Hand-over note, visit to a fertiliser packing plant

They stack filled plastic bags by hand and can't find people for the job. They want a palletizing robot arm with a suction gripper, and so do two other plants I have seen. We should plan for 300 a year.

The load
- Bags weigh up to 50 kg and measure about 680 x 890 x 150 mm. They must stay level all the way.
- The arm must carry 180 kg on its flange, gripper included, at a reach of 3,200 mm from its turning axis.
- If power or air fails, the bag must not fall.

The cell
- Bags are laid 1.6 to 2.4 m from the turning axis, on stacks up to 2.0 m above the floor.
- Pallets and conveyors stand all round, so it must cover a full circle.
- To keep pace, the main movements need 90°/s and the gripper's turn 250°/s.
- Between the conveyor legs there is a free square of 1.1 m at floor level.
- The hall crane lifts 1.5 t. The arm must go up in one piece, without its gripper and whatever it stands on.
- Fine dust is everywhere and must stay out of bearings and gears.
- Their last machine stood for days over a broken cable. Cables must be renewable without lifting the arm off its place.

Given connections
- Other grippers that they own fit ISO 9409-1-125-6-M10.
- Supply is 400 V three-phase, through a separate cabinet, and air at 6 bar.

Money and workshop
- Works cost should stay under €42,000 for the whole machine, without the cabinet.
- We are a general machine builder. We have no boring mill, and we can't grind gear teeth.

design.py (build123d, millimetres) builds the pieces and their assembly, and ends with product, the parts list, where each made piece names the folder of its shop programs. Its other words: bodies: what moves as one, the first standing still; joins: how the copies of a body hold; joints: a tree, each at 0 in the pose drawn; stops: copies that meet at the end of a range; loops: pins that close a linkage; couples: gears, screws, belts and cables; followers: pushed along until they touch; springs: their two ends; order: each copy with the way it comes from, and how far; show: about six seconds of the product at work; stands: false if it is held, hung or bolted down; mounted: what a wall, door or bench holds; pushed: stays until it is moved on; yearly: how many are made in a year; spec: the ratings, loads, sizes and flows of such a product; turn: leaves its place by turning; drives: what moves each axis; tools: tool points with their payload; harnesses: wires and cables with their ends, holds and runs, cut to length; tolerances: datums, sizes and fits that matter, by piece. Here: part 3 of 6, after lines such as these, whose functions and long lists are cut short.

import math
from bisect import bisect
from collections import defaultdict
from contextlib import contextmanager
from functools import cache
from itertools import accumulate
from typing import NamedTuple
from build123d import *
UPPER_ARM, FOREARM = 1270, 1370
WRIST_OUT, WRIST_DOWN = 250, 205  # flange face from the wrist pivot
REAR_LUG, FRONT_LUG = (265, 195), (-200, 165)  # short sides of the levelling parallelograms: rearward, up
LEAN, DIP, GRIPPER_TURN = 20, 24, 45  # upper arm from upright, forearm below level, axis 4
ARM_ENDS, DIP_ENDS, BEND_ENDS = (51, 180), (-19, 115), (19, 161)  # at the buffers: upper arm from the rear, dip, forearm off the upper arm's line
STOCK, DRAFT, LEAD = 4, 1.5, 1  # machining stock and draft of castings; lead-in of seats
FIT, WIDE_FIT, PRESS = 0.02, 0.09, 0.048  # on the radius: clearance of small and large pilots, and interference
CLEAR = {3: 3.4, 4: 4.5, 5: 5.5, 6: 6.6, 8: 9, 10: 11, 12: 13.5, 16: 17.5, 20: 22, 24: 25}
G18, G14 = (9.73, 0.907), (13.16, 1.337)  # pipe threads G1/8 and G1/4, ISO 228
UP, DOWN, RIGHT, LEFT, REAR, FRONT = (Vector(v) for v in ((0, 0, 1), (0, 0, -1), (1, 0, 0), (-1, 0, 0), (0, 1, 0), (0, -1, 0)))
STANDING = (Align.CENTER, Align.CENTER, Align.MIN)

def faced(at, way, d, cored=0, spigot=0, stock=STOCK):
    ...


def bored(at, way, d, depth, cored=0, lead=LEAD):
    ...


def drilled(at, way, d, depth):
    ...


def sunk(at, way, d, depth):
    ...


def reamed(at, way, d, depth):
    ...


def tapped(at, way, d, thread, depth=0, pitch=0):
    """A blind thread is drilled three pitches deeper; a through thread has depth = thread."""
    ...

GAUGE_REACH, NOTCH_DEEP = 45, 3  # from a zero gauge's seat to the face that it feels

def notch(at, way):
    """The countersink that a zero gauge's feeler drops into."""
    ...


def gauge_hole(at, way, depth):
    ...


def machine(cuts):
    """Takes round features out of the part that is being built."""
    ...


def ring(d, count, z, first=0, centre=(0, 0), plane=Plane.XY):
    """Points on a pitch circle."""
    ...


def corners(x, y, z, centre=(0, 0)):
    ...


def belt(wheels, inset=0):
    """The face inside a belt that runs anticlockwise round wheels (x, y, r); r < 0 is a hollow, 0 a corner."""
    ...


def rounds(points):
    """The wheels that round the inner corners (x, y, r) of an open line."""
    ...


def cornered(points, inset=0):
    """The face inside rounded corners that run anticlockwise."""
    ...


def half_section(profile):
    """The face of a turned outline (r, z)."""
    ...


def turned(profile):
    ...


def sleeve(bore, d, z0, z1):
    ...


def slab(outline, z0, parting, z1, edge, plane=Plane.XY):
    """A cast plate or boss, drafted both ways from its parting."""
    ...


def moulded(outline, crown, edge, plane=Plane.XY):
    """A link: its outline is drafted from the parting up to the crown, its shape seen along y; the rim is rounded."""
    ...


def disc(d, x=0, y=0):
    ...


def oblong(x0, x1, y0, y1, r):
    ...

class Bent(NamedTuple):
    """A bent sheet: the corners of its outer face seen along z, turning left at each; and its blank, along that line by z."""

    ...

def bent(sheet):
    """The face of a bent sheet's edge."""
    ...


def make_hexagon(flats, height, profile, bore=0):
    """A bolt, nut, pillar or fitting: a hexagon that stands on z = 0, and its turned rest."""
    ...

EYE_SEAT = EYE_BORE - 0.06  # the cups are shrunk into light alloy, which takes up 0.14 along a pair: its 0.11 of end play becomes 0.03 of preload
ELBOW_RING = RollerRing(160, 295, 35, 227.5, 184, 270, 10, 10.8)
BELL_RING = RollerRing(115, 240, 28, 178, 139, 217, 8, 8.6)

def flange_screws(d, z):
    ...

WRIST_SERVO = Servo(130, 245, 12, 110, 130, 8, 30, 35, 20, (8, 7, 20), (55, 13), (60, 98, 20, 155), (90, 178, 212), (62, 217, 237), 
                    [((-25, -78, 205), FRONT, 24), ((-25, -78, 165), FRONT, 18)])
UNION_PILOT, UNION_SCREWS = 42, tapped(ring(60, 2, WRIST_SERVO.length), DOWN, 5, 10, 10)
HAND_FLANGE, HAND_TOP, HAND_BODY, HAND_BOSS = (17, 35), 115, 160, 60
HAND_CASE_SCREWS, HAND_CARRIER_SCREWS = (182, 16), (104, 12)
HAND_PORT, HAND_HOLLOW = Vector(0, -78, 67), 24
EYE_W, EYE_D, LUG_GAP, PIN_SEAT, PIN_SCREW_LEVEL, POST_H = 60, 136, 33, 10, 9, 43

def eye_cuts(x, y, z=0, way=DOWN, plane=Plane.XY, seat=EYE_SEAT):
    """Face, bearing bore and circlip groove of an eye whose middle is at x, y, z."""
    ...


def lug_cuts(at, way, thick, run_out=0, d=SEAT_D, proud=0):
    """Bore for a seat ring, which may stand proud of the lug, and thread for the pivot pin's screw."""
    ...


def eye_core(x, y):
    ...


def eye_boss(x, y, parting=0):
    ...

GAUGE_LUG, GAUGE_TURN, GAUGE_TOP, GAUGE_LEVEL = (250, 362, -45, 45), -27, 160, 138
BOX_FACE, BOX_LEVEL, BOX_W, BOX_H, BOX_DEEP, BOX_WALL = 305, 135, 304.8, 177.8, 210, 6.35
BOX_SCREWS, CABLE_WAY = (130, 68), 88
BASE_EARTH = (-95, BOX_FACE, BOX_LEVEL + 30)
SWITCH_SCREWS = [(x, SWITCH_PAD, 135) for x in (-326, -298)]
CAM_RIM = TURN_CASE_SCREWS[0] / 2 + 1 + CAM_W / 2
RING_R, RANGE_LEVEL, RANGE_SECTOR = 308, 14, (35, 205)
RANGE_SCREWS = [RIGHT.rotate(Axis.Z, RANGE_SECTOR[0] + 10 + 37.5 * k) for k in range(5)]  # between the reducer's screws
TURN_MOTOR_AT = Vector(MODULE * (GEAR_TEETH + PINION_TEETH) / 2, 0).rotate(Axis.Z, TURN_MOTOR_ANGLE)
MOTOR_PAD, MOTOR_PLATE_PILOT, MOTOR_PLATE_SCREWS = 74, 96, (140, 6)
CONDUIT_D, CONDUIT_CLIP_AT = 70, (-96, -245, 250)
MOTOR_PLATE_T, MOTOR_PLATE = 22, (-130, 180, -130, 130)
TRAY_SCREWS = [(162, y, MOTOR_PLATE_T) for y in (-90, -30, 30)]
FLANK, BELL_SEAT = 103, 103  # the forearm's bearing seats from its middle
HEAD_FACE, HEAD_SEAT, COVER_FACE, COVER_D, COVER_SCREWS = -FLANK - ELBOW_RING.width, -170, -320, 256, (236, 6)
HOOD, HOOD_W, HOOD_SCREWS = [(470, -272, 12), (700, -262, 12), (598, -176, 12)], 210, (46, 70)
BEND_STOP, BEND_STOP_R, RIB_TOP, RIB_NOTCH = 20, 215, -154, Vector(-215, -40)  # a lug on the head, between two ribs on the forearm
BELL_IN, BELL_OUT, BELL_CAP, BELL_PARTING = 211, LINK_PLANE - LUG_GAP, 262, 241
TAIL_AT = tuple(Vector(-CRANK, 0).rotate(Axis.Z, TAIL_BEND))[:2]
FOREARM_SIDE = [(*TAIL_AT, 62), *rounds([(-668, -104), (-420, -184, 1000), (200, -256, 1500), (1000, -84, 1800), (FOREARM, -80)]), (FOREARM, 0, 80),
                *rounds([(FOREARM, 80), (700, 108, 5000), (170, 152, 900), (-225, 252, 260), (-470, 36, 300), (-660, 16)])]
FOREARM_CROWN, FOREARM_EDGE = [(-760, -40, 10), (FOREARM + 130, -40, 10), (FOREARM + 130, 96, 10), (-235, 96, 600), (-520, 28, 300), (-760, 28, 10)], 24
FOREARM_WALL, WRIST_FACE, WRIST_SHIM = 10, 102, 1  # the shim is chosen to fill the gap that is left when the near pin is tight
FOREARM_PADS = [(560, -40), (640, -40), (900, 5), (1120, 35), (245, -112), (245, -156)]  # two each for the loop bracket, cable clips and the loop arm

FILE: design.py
FOREARM_STUDS = [(-95, -262, 108, 66), (530, -196, 60, 40)]  # oval pads on the back: x, top, width, length
ELBOW_PAD, ELBOW_PAD_FLOOR = (-300, 310, -300, 300, 20), -72  # the flank is thick from back to belly, round the elbow's seat and under both ribs
CORE_HOLE, CORE_FACE, BELL_HOLE, ELBOW_HOLE = (FOREARM - 150, 0), -97, 182, 210
FOREARM_RIBS = [(180 + BEND_STOP - BEND_ENDS[0], (-0.5, 70), STOCK), (180 - BEND_STOP - BEND_ENDS[1], (-70, 0.5), 0)]  # angle of the face, extent from it, stock on top
FOREARM_NOTCH = notch(RIB_NOTCH + UP * RIB_TOP, UP)
FOREARM_TOOLING = drilled(ring((BELL_HOLE + ELBOW_HOLE) / 2, 4, BELL_SEAT, 15), DOWN, CLEAR[6], 50)  # hold it in the last set-up
FOREARM_CUTS = [
    faced(FOREARM_NOTCH.at, UP, 104),
    faced([(0, 0, BELL_SEAT + 4)], DOWN, 276, BELL_HOLE), bored([(0, 0, BELL_SEAT + 4)], DOWN, BELL_RING.d + 2 * WIDE_FIT, 4, BELL_HOLE - 6),
    bored([(0, 0, BELL_SEAT)], DOWN, BELL_RING.rollers + 10, 2, BELL_HOLE, 0), tapped(ring(BELL_RING.outer_circle, 12, BELL_SEAT), DOWN, 8, 18),
    faced([(0, 0, -FLANK - 4)], UP, 330, ELBOW_HOLE), bored([(0, 0, -FLANK - 4)], UP, ELBOW_RING.d + 2 * WIDE_FIT, 4, ELBOW_HOLE - 6),
    bored([(0, 0, -FLANK)], UP, ELBOW_RING.rollers + 10.5, 2, ELBOW_HOLE, 0),
    tapped(ring(ELBOW_RING.outer_circle, 12, -FLANK), UP, 10, 19), *eye_cuts(*TAIL_AT),
    faced([(FOREARM, 0, WRIST_FACE)], DOWN, 100), *lug_cuts((FOREARM, 0, WRIST_FACE), DOWN, 42),
    faced([(FOREARM, 0, WRIST_SHIM - WRIST_FACE)], UP, 100, stock=STOCK + WRIST_SHIM), *lug_cuts((FOREARM, 0, WRIST_SHIM - WRIST_FACE), UP, 42 - WRIST_SHIM),
    faced([(*CORE_HOLE, CORE_FACE)], UP, 110, 60), bored([(*CORE_HOLE, CORE_FACE)], UP, EYE_SEAT, 14, 60),
    sunk([(*p, -FLANK - STOCK) for p in FOREARM_PADS], UP, 40, STOCK), tapped([(*p, -FLANK) for p in FOREARM_PADS], UP, 6, 15)]


@cache
def forearm_outside():
    with BuildPart() as arm:
        add(moulded(belt(FOREARM_SIDE), cornered(FOREARM_CROWN), FOREARM_EDGE))
        add(eye_boss(*TAIL_AT))
        revolve(half_section([(0, -FLANK - 8), (156, -FLANK - 8), (160, -60), (134, 60), (130, BELL_SEAT + 8), (0, BELL_SEAT + 8)]), Axis.Z)
        add(slab(disc(92, FOREARM), -WRIST_FACE - STOCK, 0, WRIST_FACE + STOCK, 0))
        add(slab(disc(98, *CORE_HOLE), CORE_FACE - STOCK, -80, -80, 0))
        add([slab(disc(32, *p), -FLANK - STOCK, -85, -85, 0) for p in FOREARM_PADS])
        add([Rot(0, 0, angle) * slab(oblong(BEND_STOP_R - 27, BEND_STOP_R + 27, *y, 8), RIB_TOP - stock, -87, -87, 3) for angle, y, stock in FOREARM_RIBS])
        for x, top, width, length in FOREARM_STUDS:
            with BuildPart():
                with BuildSketch(Plane.XZ.offset(-top - 50)):
                    with Locations((x, 0)):
                        Ellipse(length / 2, width / 2)
                extrude(amount=52)
                add(slab(oblong(x - 60, x + 60, top, top + 80, 10), -70, 0, 70, 0), mode=Mode.INTERSECT)
    return arm.part


@cache
def forearm_core():
    with BuildPart() as core:
        add(moulded(belt(FOREARM_SIDE, FOREARM_WALL), cornered(FOREARM_CROWN, FOREARM_WALL), FOREARM_EDGE - FOREARM_WALL))
        extrude(disc(EYE_D + 30, *TAIL_AT), 50, both=True, mode=Mode.SUBTRACT)
        add(slab(oblong(*ELBOW_PAD), -FLANK, -FLANK, ELBOW_PAD_FLOOR, 12), mode=Mode.SUBTRACT)
        extrude(Pos(0, 0, 76) * disc(236), 40, mode=Mode.SUBTRACT)  # pads behind the threads
        for side in (1, -1):
            extrude(Pos(0, 0, side * (WRIST_FACE - 41)) * disc(92, FOREARM), side * 45, mode=Mode.SUBTRACT)
        extrude([Pos(0, 0, -78) * disc(24, *p) for p in FOREARM_PADS[:4]], -30, mode=Mode.SUBTRACT)
        x, top, width, length = FOREARM_STUDS[0]
        extrude(Plane.XZ.offset(-top - FOREARM_WALL) * Pos(x, 0) * Face(Wire.make_ellipse(length / 2 - FOREARM_WALL, width / 2 - FOREARM_WALL)), -55)
        add(forearm_prints())
    return core.part


def forearm_prints():
    return [slab(disc(BELL_HOLE), 50, 50, 150, 0), slab(disc(ELBOW_HOLE), -150, -50, -50, 0), slab(disc(62, *CORE_HOLE), -145, -50, -50, 0)]


def make_forearm():
    with BuildPart() as arm:
        add(forearm_outside())
        add([forearm_core(), eye_core(*TAIL_AT)], mode=Mode.SUBTRACT)
        machine([*FOREARM_CUTS, FOREARM_NOTCH, FOREARM_TOOLING])
    return arm.part


STRUT_PLANE = BELL_IN - LUG_GAP
STRUT = [(0, 0, 58), *rounds([(0, -58), (700, -68, 9000), (FOREARM, -60)]), (FOREARM, 0, 60), *rounds([(FOREARM, 60), (600, 63, 3000), (240, 44, 1500), (0, 58)])]
STRUT_HALF, STRUT_PARTING = 21, 8
STRUT_POCKET = [(130, -6, 30), (FOREARM - 135, -2, 42)]  # on the side toward the forearm
STRUT_CUTS = eye_cuts(0, 0) + eye_cuts(FOREARM, 0)


@cache
def forward_rod_outside():
    with BuildPart() as rod:
        add(slab(belt(STRUT), -STRUT_HALF, STRUT_PARTING, STRUT_HALF, 9))
        add(slab(belt(STRUT_POCKET), -30, -30, STRUT_PARTING - 1, 8), mode=Mode.SUBTRACT)
        add(slab(oblong(FOREARM - 335, FOREARM - 140, 0, 120, 20), -30, -30, -2, 8), mode=Mode.SUBTRACT)  # clears the wrist's eye
        add([eye_boss(x, 0, STRUT_PARTING) for x in (0, FOREARM)])
    return rod.part


def make_forward_rod():
    with BuildPart() as rod:
        add(forward_rod_outside())
        add([eye_core(0, 0), eye_core(FOREARM, 0)], mode=Mode.SUBTRACT)
        machine(STRUT_CUTS)
    return rod.part


# ---------------------------------------------------------------- wrist: the origin is the middle of the flange face
TOOL_FLANGE_T = 20
WRIST_FOOT, WRIST_EYE, WRIST_LUG, WRIST_SIDE = TOOL_FLANGE_T + HAND_FLANGE[1], WRIST_FACE + LUG_GAP, STRUT_PLANE - LUG_GAP, 140
WRIST_PIVOT = (WRIST_OUT, WRIST_DOWN)
WRIST_TOP = (WRIST_OUT + FRONT_LUG[0], WRIST_DOWN + FRONT_LUG[1])
BOWL = [(80, 124), (165, WRIST_SIDE), (460, WRIST_SIDE)]  # z, radius of the nose and half width
WRIST_OUTLINE = [(-190, 60, 10), (-10, 50, 10), (70, 58, -40), (*WRIST_PIVOT, 76), (225, 312, 24), (*WRIST_TOP, 66), (-190, 190, 10)]
FAR_CHEEK_TOP = [(-200, 200, 0), (30, 272, 200), (400, 290, 0), (400, 500, 0), (-200, 500, 0)]
WRIST_WINDOW = [(64, 196, 30), (126, 270, 29)]
WRIST_NECK = [(76, WRIST_FOOT - STOCK), (116, WRIST_FOOT - STOCK), (121, 84), (121, 94), (76, 94)]
WRIST_PLATE_SCREWS = [(-WRIST_SIDE, y, z) for y, z in ((25, 185), (25, 245))]
WRIST_TOOLING = drilled([(-WRIST_SIDE, *at) for at in ((50, 190), (75, 180), (108, 268), (132, 252))], RIGHT, CLEAR[6], 36)  # place it while both eyes are bored
WRIST_CUTS = [faced([(0, 0, WRIST_FOOT)], UP, 250, 152), bored([(0, 0, WRIST_FOOT)], UP, HAND_BODY, 40, 152), tapped(ring(*HAND_CASE_SCREWS, WRIST_FOOT), UP, 8, 20),
              *eye_cuts(*WRIST_PIVOT, WRIST_EYE, DOWN, Plane.YZ), *eye_cuts(*WRIST_PIVOT, -WRIST_EYE, UP, Plane.YZ),
              faced([(WRIST_LUG, *WRIST_TOP)], LEFT, 110), *lug_cuts((WRIST_LUG, *WRIST_TOP), LEFT, 41), tapped(WRIST_PLATE_SCREWS, RIGHT, 8, 17)]
WRIST_PLUG = (0, -136, TOOL_FLANGE_T + HAND_PORT.Z)  # over the reducer's grease nipple
NIPPLE_SHANK, NIPPLE_THREAD = 40, 6  # the nipple is screwed into the reducer's case, and its head stands close under the plug
NIPPLE_ROOM = 16.5, 28  # takes a grease gun's coupler
GAUGE_FLAT = 112.3
GAUGE_RECESS, GAUGE_RECESS_TOP = (-52, 52, GAUGE_FLAT, GAUGE_FLAT + 36, 10), 90
GAUGE_PLATE_SCREWS, GAUGE_PLATE_DOWELS = ([(x, GAUGE_FLAT, z) for x in (-18, 18)] for z in (80, 64))
RATING_FACE = Plane(Vector(WRIST_SIDE + 1, 0, 150).rotate(Axis.Z, -43), x_dir=REAR.rotate(Axis.Z, -43), z_dir=RIGHT.rotate(Axis.Z, -43))
RATING_PLATE, RATING_T, RATING_SCREWS = (-45, 45, -27, 27, 3), 0.91, (40, 22)
WRIST_JIG_CUTS = [tapped([WRIST_PLUG], REAR, 18, 13, NIPPLE_ROOM[1], 1.5), drilled([WRIST_PLUG], REAR, 10, 58),
                  tapped(GAUGE_PLATE_SCREWS, FRONT, 6, 15), reamed(GAUGE_PLATE_DOWELS, FRONT, 5, 10),
                  tapped([RATING_FACE.from_local_coords(p) for p in corners(*RATING_SCREWS, 0)], -RATING_FACE.z_dir, 3, 8)]


def nose(z, r):
    """Plan of the wrist: round in front, open to the rear."""
    return Pos(0, 0, z) * belt([(0, 0, r), (r, 400, 0), (-r, 400, 0)])


@cache
def wrist_casting():
    inside = WRIST_EYE - EYE_W / 2
    with BuildPart() as wrist:
        loft([nose(*row) for row in BOWL], ruled=True)
        extrude(Plane.YZ * belt(WRIST_OUTLINE), 200, both=True, mode=Mode.INTERSECT)
        extrude(Plane.YZ * cornered(FAR_CHEEK_TOP), 200, dir=LEFT, mode=Mode.SUBTRACT)
        extrude(nose(60, inside), 400, mode=Mode.SUBTRACT)
        extrude(Pos(0, 0, WRIST_TOP[1]) * oblong(0, inside, -100, 10, 0), 100, mode=Mode.SUBTRACT)  # the lug's inner face is flat
        extrude(Plane.YZ * belt(WRIST_WINDOW), 200, mode=Mode.SUBTRACT)
        revolve(half_section(WRIST_NECK), Axis.Z)
        extrude(Pos(0, 0, 90) * (disc(236) - disc(206)), 45)  # rear wall between the cheeks
        for side in (Plane.YZ, Plane((0, 2 * WRIST_OUT, 0), x_dir=FRONT, z_dir=LEFT)):
            add(slab(disc(148, *WRIST_PIVOT), inside, inside, inside + EYE_W + STOCK, 9, side))
            add(side.offset(WRIST_EYE) * eye_core(*WRIST_PIVOT), mode=Mode.SUBTRACT)
        extrude(Plane.YZ.offset(WRIST_LUG + STOCK) * disc(96, *WRIST_TOP), -14)
        add(slab(oblong(-28, 28, 62, 120, 12), 108, 108, -WRIST_PLUG[1], 5, Plane.XZ))
        extrude(RATING_FACE * oblong(*RATING_PLATE), -24)
        add(slab(disc(34, -8, 118), 115, 115, WRIST_SIDE - 2, 3, Plane.YZ))  # the fixture's rest
    return wrist.part


def make_wrist():
    with BuildPart() as wrist:
        add(wrist_casting())
        extrude(oblong(*GAUGE_RECESS), GAUGE_RECESS_TOP, mode=Mode.SUBTRACT)
        machine([*WRIST_CUTS, *WRIST_JIG_CUTS, WRIST_TOOLING])
        with Locations(Plane(REAR * NIPPLE_ROOM[1] + WRIST_PLUG, z_dir=REAR)):
            Cone(NIPPLE_ROOM[0] / 2, 0, 0.3 * NIPPLE_ROOM[0], align=STANDING, mode=Mode.SUBTRACT)  # the drill's point
    return wrist.part


def make_rating_plate():
    return flat_plate(oblong(*RATING_PLATE), RATING_T, [(CLEAR[3], corners(*RATING_SCREWS, 0))])


# Tool flange, ISO 9409-1-125-6-M10
TOOL_SCREWS, TOOL_PILOT, TOOL_RECESS, TOOL_D, FEED_TUBE_D, FEED_TUBE_WALL = (125, 6), 80, 8, 160, 17.462, 1.2
TOOL_DOWEL = Vector(TOOL_SCREWS[0] / 2, 0).rotate(Axis.Z, 30)
TOOL_FLANGE = [(TOOL_PILOT / 2 + LEAD, 0), (TOOL_D / 2 - 1, 0), (TOOL_D / 2, 1), (TOOL_D / 2, 19), (TOOL_D / 2 - 1, TOOL_FLANGE_T), (HAND_BOSS / 2 + LEAD, TOOL_FLANGE_T),
               (HAND_BOSS / 2, 19), (HAND_BOSS / 2, 14.5), (12.5, 14.5), (12.5, TOOL_RECESS + 0.5), (13, TOOL_RECESS), (TOOL_PILOT / 2, TOOL_RECESS), (TOOL_PILOT / 2, LEAD)]
TOOL_FLANGE_CUTS = [sunk(ring(*HAND_CARRIER_SCREWS, 0, 15), UP, 15, 9), drilled(ring(*HAND_CARRIER_SCREWS, 9, 15), UP, CLEAR[8], 11),
                    tapped(ring(*TOOL_SCREWS, 0), UP, 10, TOOL_FLANGE_T, TOOL_FLANGE_T), reamed([TOOL_DOWEL], UP, 10, 12)]
TOOL_NOTCH = notch(*(v.rotate(Axis.Z, -GRIPPER_TURN) for v in (Vector(0, TOOL_D / 2, TOOL_FLANGE_T / 2), FRONT)))
WRIST_MOTOR_TOP = TOOL_FLANGE_T + HAND_TOP + WRIST_SERVO.length
FEED_TUBE = (TOOL_RECESS, WRIST_MOTOR_TOP + 8)  # leads air and signals down the hollow axis
FEED_SOCKET = 17.55  # holds the tube over 50 mm, in a bush that the reducer's carrier centres
FEED_BUSH = [(7.5, 5), (16, 5), (16, TOOL_RECESS), (12.52, TOOL_RECESS), (12.52, 14), (HAND_HOLLOW / 2 - FIT, 14.6), (HAND_HOLLOW / 2 - FIT, 57), (HAND_HOLLOW / 2 - LEAD, 58),
             (FEED_SOCKET / 2 + 0.5, 58), (FEED_SOCKET / 2, 57.5), (FEED_SOCKET / 2, TOOL_RECESS), (7.5, TOOL_RECESS)]
UNION_AIR, UNION_LEAD = (-23, -8, 9), (-15, 15, 9)
UNION_H = 70  # the air way lies below, and the slip rings above it
UNION_ROTOR = [(FEED_SOCKET / 2, 0.5), (15.95, 0.5), (15.95, 21.9), (12.95, 21.9), (12.95, UNION_H - 5.1), (0, UNION_H - 5.1), (0, 8.6), (FEED_SOCKET / 2, 8.6)]
DRIVE_SLOT, DRIVE_SLOT_END = 4.8, FEED_TUBE[1] - 4.5  # takes the pin of the union's rotor


def make_feed_bush():
    return turned(FEED_BUSH)


def make_feed_tube():
    with BuildPart() as tube:
        revolve(half_section(sleeve(FEED_TUBE_D - 2 * FEED_TUBE_WALL, FEED_TUBE_D, *FEED_TUBE)), Axis.Z)
        extrude(Plane.XZ * belt([(0, z, DRIVE_SLOT / 2) for z in (DRIVE_SLOT_END, FEED_TUBE[1] + 1)]), FEED_TUBE_D, dir=REAR, mode=Mode.SUBTRACT)
    return tube.part


def make_union_rotor():
    with BuildPart() as rotor:
        revolve(half_section(UNION_ROTOR), Axis.Z)
        extrude(Plane.XZ.offset(-7.6) * disc(DRIVE_SLOT - 0.1, 0, 4.5), 4, dir=REAR)
    return rotor.part


def make_tool_flange():
    with BuildPart() as flange:
        revolve(half_section(TOOL_FLANGE), Axis.Z)
        machine([*TOOL_FLANGE_CUTS, TOOL_NOTCH])
    return flange.part


def make_union_body():
    with BuildPart() as union:
        revolve(half_section([(16, -3), (UNION_PILOT / 2 - FIT, -3), (UNION_PILOT / 2 - FIT, 0), (36, 0), (36, 2), (21, 2), (21, 19), (23, 20), (23, 27),
                              (18, 28), (18, UNION_H), (0, UNION_H), (0, UNION_H - 5), (13, UNION_H - 5), (13, 22), (16, 22)]), Axis.Z)
        with Locations(Plane(UNION_AIR, z_dir=RIGHT)):
            Cylinder(6, 6, align=STANDING)
        machine([drilled(ring(60, 2, 2, 90), DOWN, CLEAR[5], 2)])
    return union.part


# ---------------------------------------------------------------- sheet metal
# Cable guard under the elbow motor, in the column's plan
TRAY_LEVEL, TRAY_T = MOTOR_PAD + MOTOR_PLATE_T, 3.04
GUARD = Bent(TRAY_T, 6, [(252, -262), (532, -128), (532, 175)], (0, 156))
GUARD_FRONT = Plane((*GUARD.line[0], 0), x_dir=Vector(GUARD.line[1]) - GUARD.line[0], z_dir=(Vector(GUARD.line[1]) - GUARD.line[0]).rotate(Axis.Z, -90))
GUARD_TRIMS = [[(-10, -10, 0), (250, -10, 0), (250, -1, 0), (80, 2, 150), (-10, 116, 0)],
               [(-10, 102, 0), (55, 160, 50), (215, 112, 200), (300, 158, 0), (300, 180, 0), (-10, 180, 0)]]
TRAY_CLIP_AT, GUARD_CUTS = (400, -20), [drilled([(GUARD.line[2][0], 128, 36)], LEFT, CLEAR[6], TRAY_T)]

TRAY_HOLES = [Vector(p[:2]) + TURN_MOTOR_AT for p in TRAY_SCREWS]


def make_cable_guard():
    with BuildPart() as guard:
        extrude(bent(GUARD), GUARD.z[1], dir=UP)
        extrude([GUARD_FRONT * cornered(trim) for trim in GUARD_TRIMS], 4, both=True, mode=Mode.SUBTRACT)
        machine(GUARD_CUTS)
    return guard.part


def make_tray_floor():
    inner = GUARD_FRONT.offset(-TRAY_T)
    a, b, x, y = inner.from_local_coords((170, 0)), inner.from_local_coords((295, 0)), GUARD.line[2][0] - TRAY_T, GUARD.line[2][1]
    with BuildPart() as floor:
        with BuildSketch():
            Polygon((a.X, a.Y), (b.X, b.Y), (x, -112), (x, y), (345, y), (345, -60), align=None)
            with Locations(*TRAY_HOLES):
                Circle(CLEAR[8] / 2, mode=Mode.SUBTRACT)
            with Locations(TRAY_CLIP_AT):
                Circle(CLEAR[6] / 2, mode=Mode.SUBTRACT)
        extrude(amount=TRAY_T)
    return floor.part


def flat_plate(outline, t, holes=(), cuts=()):
    """A cut plate with holes [(d, places)], and what is drilled afterwards."""
    with BuildPart() as plate:
        with BuildSketch():
            add(outline)
            for d, places in holes:
                with Locations(*[tuple(p)[:2] for p in places]):
                    Circle(d / 2, mode=Mode.SUBTRACT)
        extrude(amount=t)
        machine(cuts)
    return plate.part


PLATE_T, HOOD_PLATE_T, HOOD_HOLE = 6.35, 12.7, CONDUIT_D + 12
BUNDLE_D, LOOP_D, CLIP_D, TRAY_CLIP_D, MOTOR_CABLE_D, RESOLVER_CABLE_D = 41, 56, 24, 29, 14.2, 6.8
HOOD_PLATE_CUTS, ELBOW_COVER_CUTS = ([tapped(flange_screws(d, t), DOWN, 6, t, t)] for d, t in ((CONDUIT_D, HOOD_PLATE_T), (LOOP_D, PLATE_T)))
HOOD_EARTH = (22, 70, HOOD_PLATE_T)
HOOD_PLATE_CUTS.append(tapped([HOOD_EARTH], DOWN, 6, HOOD_PLATE_T, HOOD_PLATE_T))
LOOP_CLIP_AT, LOOP_CLIP_TURN = (600, -130), 8
LOOP_BRACKET = [(*FOREARM_PADS[0], 20), (*LOOP_CLIP_AT, 18), (*FOREARM_PADS[1], 20)]
LOOP_BRACKET_CUTS = [tapped([(*LOOP_CLIP_AT, PLATE_T)], DOWN, 6, PLATE_T, PLATE_T)]
LOOP_ARM_X, LOOP_ARM_MIDDLE = 215, (FOREARM_PADS[4][1] + FOREARM_PADS[5][1]) / 2
LOOP_ARM = Bent(PLATE_T, 8, [(LOOP_ARM_X + 48, -FLANK), (LOOP_ARM_X, -FLANK), (LOOP_ARM_X, -400)], (-32, 32))  # seen from the forearm's back
LOOP_ARM_CLIP = (LOOP_ARM_X + PLATE_T, -380, -18)
LOOP_ARM_CUTS = [drilled([(x, -FLANK - PLATE_T, LOOP_ARM_MIDDLE - y) for x, y in FOREARM_PADS[4:]], REAR, CLEAR[6], PLATE_T), tapped([LOOP_ARM_CLIP], LEFT, 6, PLATE_T, PLATE_T)]
FITTING_PLATE = [(-50, 118, 12), (162, 155, 12), (162, 230, 12), (44, 268, 12), (8, 290, 12), (8, 412, 8), (-50, 412, 8)]
AIR_BLOCK, AIR_BLOCK_AT, AIR_BLOCK_SCREWS = (58, 44, 44), (-24, 390), [(-14, -15), (22, -15)]
SIGNAL_BOX, SIGNAL_BOX_AT, SIGNAL_BOX_SCREWS, SIGNAL_PORTS = (54, 110, 44), (-24, 308), [(-15, -46), (19, 46)], (30, -24)
SIGNAL_OUT, WRIST_CLIP_AT = (-2, 38, 8), (135, 212)
FENDER, FENDER_AT, FENDER_SCREWS = (25.4, 80, 38.1), (-37, 164), [(0, -26), (0, 26)]  # shields the cables where they fan out
FENDER_CUTS = [drilled([(*p, 0) for p in FENDER_SCREWS], DOWN, CLEAR[6], FENDER[2])]
FITTINGS = ((FENDER_AT, FENDER_SCREWS), (AIR_BLOCK_AT, AIR_BLOCK_SCREWS), (SIGNAL_BOX_AT, SIGNAL_BOX_SCREWS), (WRIST_CLIP_AT, [(0, 0)]))
FITTING_PLATE_CUTS = [tapped([Vector(*at, PLATE_T) + p for at, screws in FITTINGS for p in screws], DOWN, 6, PLATE_T, PLATE_T)]
AIR_PORT = (4, 2)
AIR_BLOCK_CUTS = [tapped([(*AIR_PORT, -AIR_BLOCK[2])], UP, G14[0], 12, 22, G14[1]), tapped([(*AIR_PORT, 0)], DOWN, G14[0], 12, 25, G14[1]),
                  drilled([(*p, 0) for p in AIR_BLOCK_SCREWS], DOWN, CLEAR[6], AIR_BLOCK[2]),
                  tapped([(-AIR_BLOCK[0] / 2, AIR_PORT[1], -AIR_BLOCK[2] / 2)], RIGHT, 18, 16, 41, 1.5)]

# Plug box, seen from outside: a tube with a welded rear wall and front rim, between two gaskets
BOX_RIM, BOX_RIM_T, GASKET_T, GASKET_GAP, EARTH_HOLE = 22, 9.53, 2, 1.6, 56
BOX_OUTLINE, BOX_INSIDE, WALL_OUTLINE, PANEL_OUTLINE = ((-BOX_W / 2 - more, BOX_W / 2 + more, -BOX_H / 2 - more, BOX_H / 2 + more, 2 * BOX_WALL + more)
                                                        for more in (0, -BOX_WALL, 3, BOX_RIM))
PANEL_SCREWS = [(x, side * (BOX_H / 2 + 12)) for x in (-135, -45, 45, 135) for side in (-1, 1)] + [(side * (BOX_W / 2 + 12), y) for y in (-45, 45) for side in (-1, 1)]
MOTOR_SOCKETS, DATA_SOCKET_AT, SIGNAL_SOCKET_AT, AIR_INLET_AT = [(20 - 46 * k, 50) for k in range(4)], (112, 50), (-60, -35), (-108, -25)
BOARD, BOARD_AT, BOARD_HOLES, PILLAR_H = (160, 96, 1.6), (55, -28), (75, 43), 10
ROUND_SOCKET_SCREWS, PANEL_EARTH, GLAND_AT = (12, 12), (66, 58), (BOX_W / 2, 10, 45)
SOCKET_FLANGE, SOCKET_BACK = 3, 17  # behind the panel
PLUG_BOX_CUTS = [tapped([GLAND_AT], LEFT, 12, BOX_WALL, BOX_WALL, 1.5)]
BOX_RIM_CUTS = [tapped([(*p, BOX_RIM_T) for p in PANEL_SCREWS], DOWN, 6, BOX_RIM_T, BOX_RIM_T)]
BOX_WALL_CUTS = [tapped(flange_screws(CONDUIT_D, BOX_RIM_T), DOWN, 6, BOX_RIM_T, BOX_RIM_T)]
WALL_HOLES = [(CLEAR[8], corners(*BOX_SCREWS, 0)), (EARTH_HOLE, [(-BASE_EARTH[0], BASE_EARTH[2] - BOX_LEVEL - 16)])]
ROUND_SOCKETS = [*MOTOR_SOCKETS, DATA_SOCKET_AT, SIGNAL_SOCKET_AT]
PANEL_CUTS = [tapped([p for at in ROUND_SOCKETS for p in corners(*ROUND_SOCKET_SCREWS, PLATE_T, at)] + corners(*BOARD_HOLES, PLATE_T, BOARD_AT), DOWN, 3, PLATE_T, PLATE_T),
              tapped([(*AIR_INLET_AT, PLATE_T)], DOWN, 20, PLATE_T, PLATE_T, 1.5), tapped([(*PANEL_EARTH, PLATE_T)], DOWN, 6, PLATE_T, PLATE_T)]


def make_plug_box():
    with BuildPart() as box:
        extrude(oblong(*BOX_OUTLINE) - oblong(*BOX_INSIDE), BOX_DEEP)
        machine(PLUG_BOX_CUTS)
    return box.part


def make_box_wall():
    return flat_plate(oblong(*WALL_OUTLINE), BOX_RIM_T, [*WALL_HOLES, (HOOD_HOLE, [(0, 0)])], BOX_WALL_CUTS)


def make_box_rim():
    return flat_plate(oblong(*PANEL_OUTLINE) - oblong(*BOX_INSIDE), BOX_RIM_T, cuts=BOX_RIM_CUTS)


def make_wall_gasket():
    return flat_plate(oblong(*WALL_OUTLINE), GASKET_T, [*WALL_HOLES, (CABLE_WAY, [(0, 0)])])


def make_panel_gasket():
    return flat_plate(oblong(*PANEL_OUTLINE) - oblong(*BOX_INSIDE), GASKET_T, [(CLEAR[6], PANEL_SCREWS)])


def make_socket_panel():
    return flat_plate(oblong(*PANEL_OUTLINE), PLATE_T, [(CLEAR[6], PANEL_SCREWS), (23.5, ROUND_SOCKETS)], PANEL_CUTS)


def make_resolver_board():
    return flat_plate(oblong(-BOARD[0] / 2, BOARD[0] / 2, -BOARD[1] / 2, BOARD[1] / 2, 0), BOARD[2], [(3.2, corners(*BOARD_HOLES, 0))])


def make_pillar():
    with BuildPart() as pillar:
        add(make_hexagon(5.5, PILLAR_H, sleeve(0, 3, -6, 1)))
        machine([drilled([(0, 0, PILLAR_H)], DOWN, 3, 7.5)])
    return pillar.part


def make_round_socket():
    with BuildPart() as socket:
        extrude(oblong(-16, 16, -16, 16, 4), SOCKET_FLANGE)
        revolve(half_section([(0, SOCKET_FLANGE - SOCKET_BACK), (10.5, SOCKET_FLANGE - SOCKET_BACK), (10.5, 1), (11.5, 1), (11.5, 28), (9.5, 28), (9.5, 16), (0, 16)]), Axis.Z)
        machine([drilled(corners(*ROUND_SOCKET_SCREWS, 0), UP, CLEAR[3], SOCKET_FLANGE)])
    return socket.part


def make_hood_plate():
    return flat_plate(oblong(-60, 64, -92, 92, 14), HOOD_PLATE_T, [(CLEAR[8], corners(*HOOD_SCREWS, 0)), (HOOD_HOLE, [(0, 0)])], HOOD_PLATE_CUTS)


def make_elbow_cover():
    return flat_plate(disc(COVER_D), PLATE_T, [(CLEAR[6], ring(*COVER_SCREWS, 0)), (LOOP_D + 16, [(0, 0)])], ELBOW_COVER_CUTS)


def make_loop_bracket():
    return flat_plate(belt(LOOP_BRACKET), PLATE_T, [(CLEAR[6], FOREARM_PADS[:2])], LOOP_BRACKET_CUTS)


def make_loop_arm():
    with BuildPart() as arm:
        extrude(bent(LOOP_ARM), LOOP_ARM.z[1], both=True)
        machine(LOOP_ARM_CUTS)
    return arm.part


def make_fitting_plate():
    return flat_plate(cornered(FITTING_PLATE), PLATE_T, [(CLEAR[8], [p[1:] for p in WRIST_PLATE_SCREWS]),
                      (25, [Vector(AIR_BLOCK_AT) + AIR_PORT, Vector(SIGNAL_BOX_AT) + SIGNAL_OUT])], FITTING_PLATE_CUTS)


def make_air_block():
    with BuildPart() as block:
        extrude(oblong(-AIR_BLOCK[0] / 2, AIR_BLOCK[0] / 2, -AIR_BLOCK[1] / 2, AIR_BLOCK[1] / 2, 3), -AIR_BLOCK[2])
        machine(AIR_BLOCK_CUTS)
    return block.part


def make_cable_fender():
    with BuildPart() as fender:
        Box(*FENDER, align=(Align.CENTER, Align.CENTER, Align.MAX))
        machine(FENDER_CUTS)
    return fender.part


def make_signal_box():
    w, h, deep = SIGNAL_BOX
    with BuildPart() as box:
        extrude(oblong(-w / 2, w / 2, -h / 2, h / 2, 4), -deep)
        with Locations(*[(0, y, -deep - 4) for y in SIGNAL_PORTS]):
            Cylinder(12, 8)
        for y, d in zip(SIGNAL_PORTS, (42, 32)):  # screw caps of the spare sockets
            with Locations(Plane((-w / 2, y, -deep / 2), z_dir=LEFT)):
                Cylinder(d / 2 - 4, 10, align=STANDING)
                with Locations((0, 0, 10)):
                    Cylinder(d / 2, 14, align=STANDING)
        extrude(disc(14, *SIGNAL_OUT[:2]), SIGNAL_OUT[2])
        machine([drilled([(*p, 0) for p in SIGNAL_BOX_SCREWS], DOWN, CLEAR[6], deep)])
    return box.part


# Zero gauges: a dial gauge, set on the bush, presses the feeler on the other link, and finds the bottom of its notch.
GAUGE_NOSE, GAUGE_HEAD, FEELER_D, FEELER_STROKE, E_CLIP = -30, 10, 5, 6, (4, 9, 0.7)  # clip DIN 6799
ZERO_GAUGE = [(FEELER_D / 2, GAUGE_NOSE), (6, GAUGE_NOSE), (6.8, GAUGE_NOSE + 1), (6.8, -12.2), (8, -11), (8, -3), (6.8, -3), (6.8, 0), (15, 0), (15, 5), (14, 6), (10, 6),
              (10, GAUGE_HEAD - 1), (9, GAUGE_HEAD), (4, GAUGE_HEAD), (4, 0), (FEELER_D / 2, 0)]
ZERO_GAUGE_CUTS = [drilled(ring(24, 2, 6), DOWN, 3, 4)]  # for a pin spanner
FEELER_TIP, FEELER_CLIPS = FEELER_STROKE - GAUGE_REACH - NOTCH_DEEP, (GAUGE_NOSE - E_CLIP[2], GAUGE_HEAD + FEELER_STROKE)
FEELER_R, FEELER_TOP = FEELER_D / 2 - 0.01, FEELER_CLIPS[1] + 2.2
FEELER = [(0, FEELER_TIP), (1.5, FEELER_TIP), (FEELER_R, FEELER_TIP + 1),
          *((r, z + up) for z in FEELER_CLIPS for r, up in ((FEELER_R, -0.05), (E_CLIP[0] / 2, -0.05), (E_CLIP[0] / 2, 0.75), (FEELER_R, 0.75))),
          (FEELER_R, FEELER_TOP), (0, FEELER_TOP)]
FEELER_SPRING = dict(wire=0.6, outer=7.2, active_coils=7, free_length=22, fitted_length=FEELER_CLIPS[1])
GAUGE_BLOCK, GAUGE_SEAT, GAUGE_COVER, GAUGE_COVER_SCREWS = (320, 370.8, -38.1, 38.1, 162), CAM_RIM + GAUGE_REACH, (-35, 35, 72, 160, 5), corners(26, 33, 0, (0, 116))
GAUGE_BLOCK_CUTS = [sunk([(340, y, GAUGE_BLOCK[4]) for y in (-25, 25)], DOWN, 15, GAUGE_BLOCK[4] - 75), drilled([(340, y, 0) for y in (-25, 25)], UP, CLEAR[8], 75),
                    sunk([(GAUGE_BLOCK[1], 0, GAUGE_LEVEL)], LEFT, 34, GAUGE_BLOCK[1] - GAUGE_SEAT), gauge_hole((GAUGE_SEAT, 0, GAUGE_LEVEL), LEFT, GAUGE_SEAT - GAUGE_BLOCK[0]),
                    tapped([(GAUGE_BLOCK[1], y, z) for y, z, _ in GAUGE_COVER_SCREWS], LEFT, 6, 10)]
GAUGE_PLATE_T = 12.7
GAUGE_PLATE_CUTS = [gauge_hole((0, TOOL_FLANGE_T / 2, 0), UP, GAUGE_PLATE_T), drilled([(x, z, 0) for x, _, z in GAUGE_PLATE_SCREWS], UP, CLEAR[6], GAUGE_PLATE_T),
                    reamed([(x, z, 0) for x, _, z in GAUGE_PLATE_DOWELS], UP, 5, GAUGE_PLATE_T)]

# The range switch of axis 1 senses a cam on the column, 5 mm before its nose, as long as the arm is in the sector that the cell allows
RANGE_CAM_T, RANGE_CAM_W = 19.05, 14
RANGE_CAM_CUTS = [drilled([way * (RING_R + RANGE_CAM_W) + UP * RANGE_CAM_T / 2], -way, CLEAR[6], RANGE_CAM_W + 1)._replace(lead=3.4) for way in RANGE_SCREWS]
SWITCH_PLATE = [(-350, 124, 8), (-292, 124, 8), (-310, 368, 8), (-358, 368, 8), (-405, 275, 8), (-382, 205, -15)]
SWITCH_FACE, SWITCH_HOLES = Plane((-362, 304, 0), x_dir=REAR.rotate(Axis.Z, -22)), (-30, 30)
SWITCH_NOSE, SWITCH_AIM, SWITCH_SOCKET = (-276, 359, 22), 32, (-345, 297, -14)
SWITCH_PLATE_CUTS = [tapped([SWITCH_FACE.from_local_coords((x, 0, PLATE_T)) for x in SWITCH_HOLES], DOWN, 6, PLATE_T, PLATE_T)]


def make_zero_gauge():
    with BuildPart() as bush:
        revolve(half_section(ZERO_GAUGE), Axis.Z)
        machine(ZERO_GAUGE_CUTS)
    return bush.part


def make_feeler():
    return turned(FEELER)


def make_e_clip():
    return flat_plate(disc(E_CLIP[1]) - disc(E_CLIP[0]) - oblong(0, 5, -1.67, 1.67, 0), E_CLIP[2])


def make_gauge_cover():
    return flat_plate(oblong(*GAUGE_COVER), TRAY_T, [(CLEAR[6], GAUGE_COVER_SCREWS)])


def make_gauge_plate():
    return flat_plate(belt([(0, TOOL_FLANGE_T / 2, 18), (20, 56, 8), (20, 81, 8), (-20, 81, 8), (-20, 56, 8)]), GAUGE_PLATE_T, cuts=GAUGE_PLATE_CUTS)


def make_range_cam():
    with BuildPart() as cam:
        revolve(Rot(0, 0, RANGE_SECTOR[0]) * half_section(sleeve(2 * RING_R, 2 * (RING_R + RANGE_CAM_W), 0, RANGE_CAM_T)), Axis.Z, RANGE_SECTOR[1] - RANGE_SECTOR[0])
        machine(RANGE_CAM_CUTS)
    return cam.part


def make_gauge_block():
    with BuildPart() as block:
        extrude(oblong(*GAUGE_BLOCK[:4], 0), GAUGE_BLOCK[4])
        machine(GAUGE_BLOCK_CUTS)
    return block.part


def make_switch_plate():
    return flat_plate(belt(SWITCH_PLATE), PLATE_T, [(CLEAR[8], [p[::2] for p in SWITCH_SCREWS]), (18, [SWITCH_SOCKET])], SWITCH_PLATE_CUTS)


def make_range_switch():
    with BuildPart() as switch:
        extrude(oblong(-44, 46, -40, 28, 8), 44)
        extrude(Pos(0, 0, 3) * oblong(-62, 24, 22, 48, 10), 38)
        extrude(SWITCH_FACE.location.inverse() * oblong(-335, -295, 325, 373, 4), 30)  # sensing head
        for at, way, d, length in ((SWITCH_NOSE, LEFT.rotate(Axis.Y, -SWITCH_AIM), 18, 30), (SWITCH_SOCKET, UP, 12, 15)):
            with Locations(SWITCH_FACE.location.inverse() * Plane(at, z_dir=way).location):
                Cylinder(d / 2, length, align=STANDING)
        machine([drilled([(x, 0, 44) for x in SWITCH_HOLES], DOWN, CLEAR[6], 44)])
    return switch.part


def make_shoulder_buffer():
    with BuildPart() as buffer:
        extrude(oblong(-22, 22, -17, 17, 5), 60.5, taper=3)
        extrude(disc(10), -16)
    return buffer.part


# ---------------------------------------------------------------- gripper: the origin is the middle of the flange face
ADAPTER_H, TOP_DECK_T, FRAME_T = 78, 19.05, 25
FRAME_TOP = -ADAPTER_H - TOP_DECK_T
FRAME_BOTTOM = FRAME_TOP - FRAME_T
ADAPTER_SPIGOT = TOOL_PILOT - 0.08  # e8, so that spigot and dowel go in at once
ADAPTER = [(20, -ADAPTER_H - 5), (29, -ADAPTER_H - 5), (29.85, -ADAPTER_H - 4), (29.85, -ADAPTER_H), (99, -ADAPTER_H), (100, -ADAPTER_H + 1), (100, -43), (99, -42),
           (TOOL_D / 2, -42), (TOOL_D / 2, -1), (TOOL_D / 2 - 1, 0), (ADAPTER_SPIGOT / 2, 0), (ADAPTER_SPIGOT / 2, 3.5), (TOOL_PILOT / 2 - LEAD, 4.5), (20, 4.5)]
ADAPTER_CUTS = [drilled(ring(*TOOL_SCREWS, 0), DOWN, CLEAR[10], ADAPTER_H), reamed([TOOL_DOWEL], DOWN, 10, 14)]
TOP_DECK, DECK_SCREWS, FRAME = (126, 215), (108, 95), (216, 243)
DECK_DOWELS = ring(2 * DECK_SCREWS[0], 2, 0)
BAR_D, BAR_WALL, BAR_LENGTH, BAR_Y, BAR_Z = 50.8, 3, 560, 205, -214
TUBE_PLUG = [(0, 0), (20, 0), (20, -12), (BAR_D / 2 - BAR_WALL - 0.5, -12), (BAR_D / 2 - BAR_WALL + 0.04, -10), (BAR_D / 2 - BAR_WALL + 0.04, 0), (BAR_D / 2, 0), (24, 3), (0, 3)]
POST_X, CLAMP_W, CLAMP_HALF, CLAMP_DROP, SLIT = 198, 36, 38, 46, 3
POST_SCREWS = (-22, 22)
CUP_AT = (160, 270)
HEAD_ROOT, CYLINDER_Z, JAW_AT = 275, -225, (415, -265)
BRACKET_SCREWS = [(x, y) for x in (158, 198) for y in (-32, 32)]
FRAME_HOLES = ([(i * POST_X, j * BAR_Y + y) for i in (-1, 1) for j in (-1, 1) for y in POST_SCREWS], [(i * x, y) for i in (-1, 1) for x, y in BRACKET_SCREWS])
FRAME_CUTS = [sunk([(*p, 0) for p in sum(FRAME_HOLES, [])], DOWN, 18, 11), drilled([(*p, -11) for p in sum(FRAME_HOLES, [])], DOWN, CLEAR[10], FRAME_T - 11),
              tapped(corners(*DECK_SCREWS, 0), DOWN, 12, FRAME_T, FRAME_T), bored([(0, 0, 0)], DOWN, 160, FRAME_T, lead=0), reamed(DECK_DOWELS, DOWN, 10, 14)]


def make_adapter():
    with BuildPart() as adapter:
        revolve(half_section(ADAPTER), Axis.Z)
        machine(ADAPTER_CUTS)
    return adapter.part


TOP_DECK_CUTS = [drilled(ring(*TOOL_SCREWS, TOP_DECK_T), DOWN, CLEAR[10], TOP_DECK_T), drilled(corners(*DECK_SCREWS, TOP_DECK_T), DOWN, CLEAR[12], TOP_DECK_T),
                 reamed(DECK_DOWELS, UP, 10, 12)]


def make_top_deck():
    return flat_plate(oblong(-TOP_DECK[0], TOP_DECK[0], -TOP_DECK[1], TOP_DECK[1], 20), TOP_DECK_T, [(60, [(0, 0)])], TOP_DECK_CUTS)


def make_frame_plate():
    with BuildPart() as plate:
        extrude(oblong(-FRAME[0], FRAME[0], -FRAME[1], FRAME[1], 6), -FRAME_T)
        machine(FRAME_CUTS)
    return plate.part


# Split clamps on the bars: the bar runs along z, y points up
CLAMP_SCREW = (-CLAMP_HALF, 10 - CLAMP_DROP, 0)
CLAMP_CUTS = [bored([(0, 0, CLAMP_W / 2)], DOWN, BAR_D, CLAMP_W)]
CLAMP_JIG_CUTS = [drilled([CLAMP_SCREW], RIGHT, CLEAR[8], CLAMP_HALF - SLIT / 2), tapped([(SLIT / 2, CLAMP_SCREW[1], 0)], RIGHT, 8, 24)]
POST_JIG_CUTS = [tapped([(x, FRAME_BOTTOM - BAR_Z, 0) for x in POST_SCREWS], FRONT, 10, 24)]
SLEEVE_D, SLEEVE_BORE, SLEEVE_SPAN, SLEEVE_PORT = 38.1, 23, (-256, -58), -150
STEM_BUSH, STEM_CORD, STEM_GLAND, STEM_GLAND_D = 21.5, 3, 4, 25.5  # an O-ring behind each bush shuts the vacuum's way round the stem
SLEEVE_SEAT, BUSH_FLANGE = STEM_BUSH + STEM_GLAND, 1.5
FLANGED_BUSH = [(10, 0), (15, 0), (15, BUSH_FLANGE), (SLEEVE_BORE / 2, BUSH_FLANGE), (SLEEVE_BORE / 2, STEM_BUSH), (10, STEM_BUSH)]
SLEEVE_END = [(SLEEVE_BORE / 2, SLEEVE_SEAT), (STEM_GLAND_D / 2, SLEEVE_SEAT), (STEM_GLAND_D / 2, STEM_BUSH), (SLEEVE_BORE / 2, STEM_BUSH),
              (SLEEVE_BORE / 2, BUSH_FLANGE + 0.6), (SLEEVE_BORE / 2 + 0.6, BUSH_FLANGE), (15.3, BUSH_FLANGE), (15.3, 0), (SLEEVE_D / 2 - 1, 0), (SLEEVE_D / 2, 1)]
SLEEVE_REAMING = reamed([(0, 0, SLEEVE_SPAN[0])], UP, SLEEVE_BORE, SLEEVE_SPAN[1] - SLEEVE_SPAN[0])  # both bushes' seats in one pass, after welding
STEM_SLEEVE = [(r, SLEEVE_SPAN[0] + z) for r, z in SLEEVE_END] + [(r, SLEEVE_SPAN[1] - z) for r, z in SLEEVE_END[::-1]]
SLEEVE_CUTS = [sunk([(SLEEVE_D / 2, 0, SLEEVE_PORT)], LEFT, 18, 1.75), tapped([(SLEEVE_D / 2 - 1.75, 0, SLEEVE_PORT)], LEFT, G18[0], 8.5, 8.5, G18[1])]
STEM_STROKE, CUP_TOP, BAG_TOP = 40, -372, -432
STEM = [(5.1, CUP_TOP - 14), (9, CUP_TOP - 14), (10, CUP_TOP - 13), (10, CUP_TOP - 3), (8.8, CUP_TOP - 3), (8.8, CUP_TOP), (11, CUP_TOP), (11, SLEEVE_SPAN[0] - STEM_STROKE),
        (9.97, SLEEVE_SPAN[0] - STEM_STROKE), (9.97, -49), (9.2, -48), (5.1, -48)]
STEM_CUTS = [tapped([(0, 0, -48)], DOWN, 12, 20, 20), drilled([(10, 0, -220)], LEFT, 6, 6)]
STEM_CAP = [(0, -15), (5, -15), (6, -14), (6, -3), (4.7, -3), (4.7, 0), (19, 0), (19, 3), (18, 4), (10, 4), (10, 35), (9, 36), (0, 36)]
STEM_CAP_CUTS = [drilled([(10, 0, 26)], LEFT, 6, 20)]
STEM_SPRING = dict(wire=3, outer=29, active_coils=14, free_length=126, fitted_length=SLEEVE_SPAN[0] - CUP_TOP)
CUP = [(15, -11), (32, -11), (38, -15), (42, -26), (62, -38), (77, -51), (80, -57), (79, -60), (73, -60), (58, -45), (36, -34), (5, -34), (5, -20), (15, -20)]


def split_clamp(x1, y1, jig_cuts=()):
    with BuildPart() as clamp:
        extrude(oblong(-CLAMP_HALF, x1, -CLAMP_DROP, y1, 3), CLAMP_W / 2, both=True)
        Box(SLIT, CLAMP_DROP, CLAMP_W, align=(Align.CENTER, Align.MAX, Align.CENTER), mode=Mode.SUBTRACT)
        machine([*CLAMP_CUTS, *CLAMP_JIG_CUTS, *jig_cuts])
    return clamp.part


def make_bar_post():
    return split_clamp(CLAMP_HALF, FRAME_BOTTOM - BAR_Z, POST_JIG_CUTS)


def make_sleeve_holder():
    return split_clamp(CUP_AT[1] - BAR_Y - SLEEVE_D / 2, 33)


def make_stem_sleeve():
    with BuildPart() as tube:
        revolve(half_section(STEM_SLEEVE), Axis.Z)
        machine(SLEEVE_CUTS)
    return tube.part


def make_stem():
    with BuildPart() as stem:
        revolve(half_section(STEM), Axis.Z)
        machine(STEM_CUTS)
    return stem.part


def make_stem_cap():
    with BuildPart() as cap:
        revolve(half_section(STEM_CAP), Axis.Z)
        machine(STEM_CAP_CUTS)
    return cap.part


# Clamp heads and jaws: the origin lies on the shaft, x points outward, y up
HEAD_T, HEAD_BACK, ROD_LINE = 50, HEAD_ROOT - JAW_AT[0], CYLINDER_Z - JAW_AT[1]
HEAD_OUTLINE = [(HEAD_BACK, -32, 0), (34, 4, 36), (54, 70, 16), (-8, 108, -18), (-40, 95, 10), (HEAD_BACK, 105, 0)]
HEAD_ROOM, HEAD_ROOM_DEEP, YOKE_WAY, YOKE_WAY_DEEP = (-50, 50, -24, 74, 20), 21, (HEAD_BACK - 25, -30, 24, 56, 10), 11
HEAD_GREASE_HOLE = (-45, 105, 12)
HEAD_SCREWS, HEAD_DOWELS = ([(x, y) for x in row for y in (-12, 92)] for row in ((-122, -68), (-95,)))
HEAD_COVER, COVER_T = (-137, -57, -24, 103, 8), 3.04
CYLINDER, CYLINDER_SCREWS, CYLINDER_STROKE, CYLINDER_PORT = (95.5, 104), 36, 50, 8.2  # ISO 21287, bore 80
BRACKET_T, BRACKET_FOOT = 25, -22
BRACKET_TOP = FRAME_BOTTOM - JAW_AT[1]
BRACKET = [(HEAD_BACK - BRACKET_T, BRACKET_FOOT, 0), (HEAD_BACK, BRACKET_FOOT, 0), (HEAD_BACK, 105, 0), (FRAME[0] - JAW_AT[0], BRACKET_TOP, 0), (-275, BRACKET_TOP, 0),
           (-275, 110, 0), (HEAD_BACK - BRACKET_T - 12, 98, -12)]
THROW, SWING, JAW_SHAFT_D, SQUARE = 50, 60, 25, 17
JAW_PIN = Vector(0, THROW).rotate(Axis.Z, -SWING / 2)
CYLINDER_ROD_END = CYLINDER[1] + 10 + CYLINDER_STROKE
ROD_END = HEAD_BACK - BRACKET_T - CYLINDER[1] + CYLINDER_ROD_END
YOKE_T, YOKE_SLOT = 20, (42, 51.5)
YOKE = [(ROD_END, 28, 0), (JAW_PIN.X + 10, 33, 5), (JAW_PIN.X, 52, 15), (JAW_PIN.X - 27, 62, -10), (ROD_END, 52, 0)]
LEVER_T, LEVER_PLANE = 19.05, 52
RAIL, JAW_LENGTH = (-73, -47.6, -147.8, -97), 680
LEVER = [(RAIL[1], RAIL[3], 0), (RAIL[1], -129, 0), (-25, -124, 5), (-2, -56, -14), (0, 0, 40), (-20, -45, 38), (-71, RAIL[3], 0)]
LEVER_SCREWS = (-106, -121)
SIDE_PLATE, SIDE_T = (-315, -95), 3.04
BLOCK_T, BLOCK_PLACES, BLOCK_SCREWS, FINGER_AT, FINGER_D = 32, [129 * (k - 2.5) for k in range(6)], [(-140, 0), (-229, -7)], (-60, 7), 7.938
BLOCK = [(RAIL[0], -302, 0), (2, -299, 3), (2, -135, 3), (RAIL[1], -132, 0), (RAIL[1] - 7, -213, -7), (RAIL[0], -220, 0), (RAIL[0], -238, 0), (RAIL[1] - 7, -245, -7),
         (RAIL[1] - 7, -277, -7), (RAIL[0], -284, 0)]
FINGER = (-150, -323, 16, 75)  # top, level of the hook, bend radius, reach
BEAM = Bent(3.04, 4, [(-58, -172), (-58, JAW_AT[1] + BRACKET_FOOT - 3.04), (58, JAW_AT[1] + BRACKET_FOOT - 3.04), (58, -258)], (1 - HEAD_ROOT, HEAD_ROOT - 1))
BEAM_SCREWS = (HEAD_ROOT - BRACKET_T / 2, 22)
VALVES, VALVE_SCREWS = (110, 70, 64), [(-44, 0), (44, 0)]
CYLINDER_HOLES = [(y, z) for y in (ROD_LINE - CYLINDER_SCREWS, ROD_LINE + CYLINDER_SCREWS) for z in (-CYLINDER_SCREWS, CYLINDER_SCREWS)]
BRACKET_CUTS = [drilled([(HEAD_BACK, *p) for p in CYLINDER_HOLES], LEFT, CLEAR[8], BRACKET_T), drilled([(HEAD_BACK, ROD_LINE, 0)], LEFT, 34, BRACKET_T),
                tapped([(x - JAW_AT[0], BRACKET_TOP, z) for x, z in BRACKET_SCREWS], FRONT, 10, 33, 33),
                tapped([(BEAM_SCREWS[0] - JAW_AT[0], BRACKET_FOOT, side * BEAM_SCREWS[1]) for side in (-1, 1)], REAR, 6, 16)]
JAW_SHAFT_END = LEVER_PLANE + 18
JAW_SHAFT = [(0, -JAW_SHAFT_END), (11.5, -JAW_SHAFT_END), (12.47, 1 - JAW_SHAFT_END), (12.47, JAW_SHAFT_END - 1), (11.5, JAW_SHAFT_END), (0, JAW_SHAFT_END)]
JAW_SHAFT_CUTS = [tapped([(0, 0, JAW_SHAFT_END)], DOWN, 8, 19), tapped([(0, 0, -JAW_SHAFT_END)], UP, 8, 19), reamed([(12.5, 0, 0)], LEFT, 10, 25)]
JAW_CRANK, JAW_CRANK_T = [(0, 0, 21), (0, THROW, 13)], 41
JAW_CRANK_CUTS = [reamed([(0, 0, JAW_CRANK_T / 2)], DOWN, JAW_SHAFT_D, JAW_CRANK_T), reamed([(0, THROW, JAW_CRANK_T / 2)], DOWN, 12, JAW_CRANK_T),
                  reamed([(21, 0, 0)], LEFT, 10, 42)]
YOKE_CUTS = [tapped([(ROD_END, ROD_LINE, 0)], RIGHT, 12, 22)]
LEVER_CUTS = [tapped([(RAIL[1], y, LEVER_T / 2) for y in LEVER_SCREWS], RIGHT, 6, 15)]
RAIL_HOLES = [(y, side * (LEVER_PLANE + LEVER_T / 2)) for side in (-1, 1) for y in LEVER_SCREWS] + [(BLOCK_SCREWS[0][0], z) for z in BLOCK_PLACES]
LUG_HOLES = [(BLOCK_SCREWS[1][0], z + BLOCK_SCREWS[1][1]) for z in BLOCK_PLACES]
RAIL_CUTS = [drilled([(RAIL[0], *p) for p in RAIL_HOLES], RIGHT, CLEAR[6], RAIL[1] - RAIL[0])]
BLOCK_CUTS = [drilled([(-20, y, BLOCK_T / 2) for y in (-165, -268)], DOWN, 15, BLOCK_T),
              tapped([(RAIL[1], *BLOCK_SCREWS[0]), (RAIL[0], *BLOCK_SCREWS[1])], RIGHT, 6, 16),
              drilled([(FINGER_AT[0], -302, FINGER_AT[1])], REAR, 8.2, 20), drilled([(FINGER_AT[0], -218, FINGER_AT[1])], FRONT, 8.2, 22),
              tapped([(FINGER_AT[0], -293, -BLOCK_T / 2)], UP, 6, BLOCK_T, BLOCK_T)]


def head_cuts(side):
    face, way = side * HEAD_T, UP * side
    return [bored([(0, 0, face)], -way, 28, HEAD_T - HEAD_ROOM_DEEP), drilled([(*p, face) for p in HEAD_SCREWS], -way, CLEAR[8], HEAD_T),
            reamed([(*p, face) for p in HEAD_DOWELS], -way, 10, HEAD_T),
            tapped([(HEAD_BACK, y, z) for y, z in CYLINDER_HOLES if z * side > 0], RIGHT, 8, 24), *[tapped([HEAD_GREASE_HOLE], FRONT, 6, 12, 43)] * (side > 0)]


def make_head_half(side):
    with BuildPart() as half:
        extrude(belt(HEAD_OUTLINE), side * HEAD_T)
        extrude(oblong(*HEAD_ROOM), side * HEAD_ROOM_DEEP, mode=Mode.SUBTRACT)
        extrude(oblong(*YOKE_WAY), side * YOKE_WAY_DEEP, mode=Mode.SUBTRACT)
        machine(head_cuts(side))
    return half.part


def make_head_cover():
    return flat_plate(oblong(*HEAD_COVER), COVER_T, [(CLEAR[8], HEAD_SCREWS)])
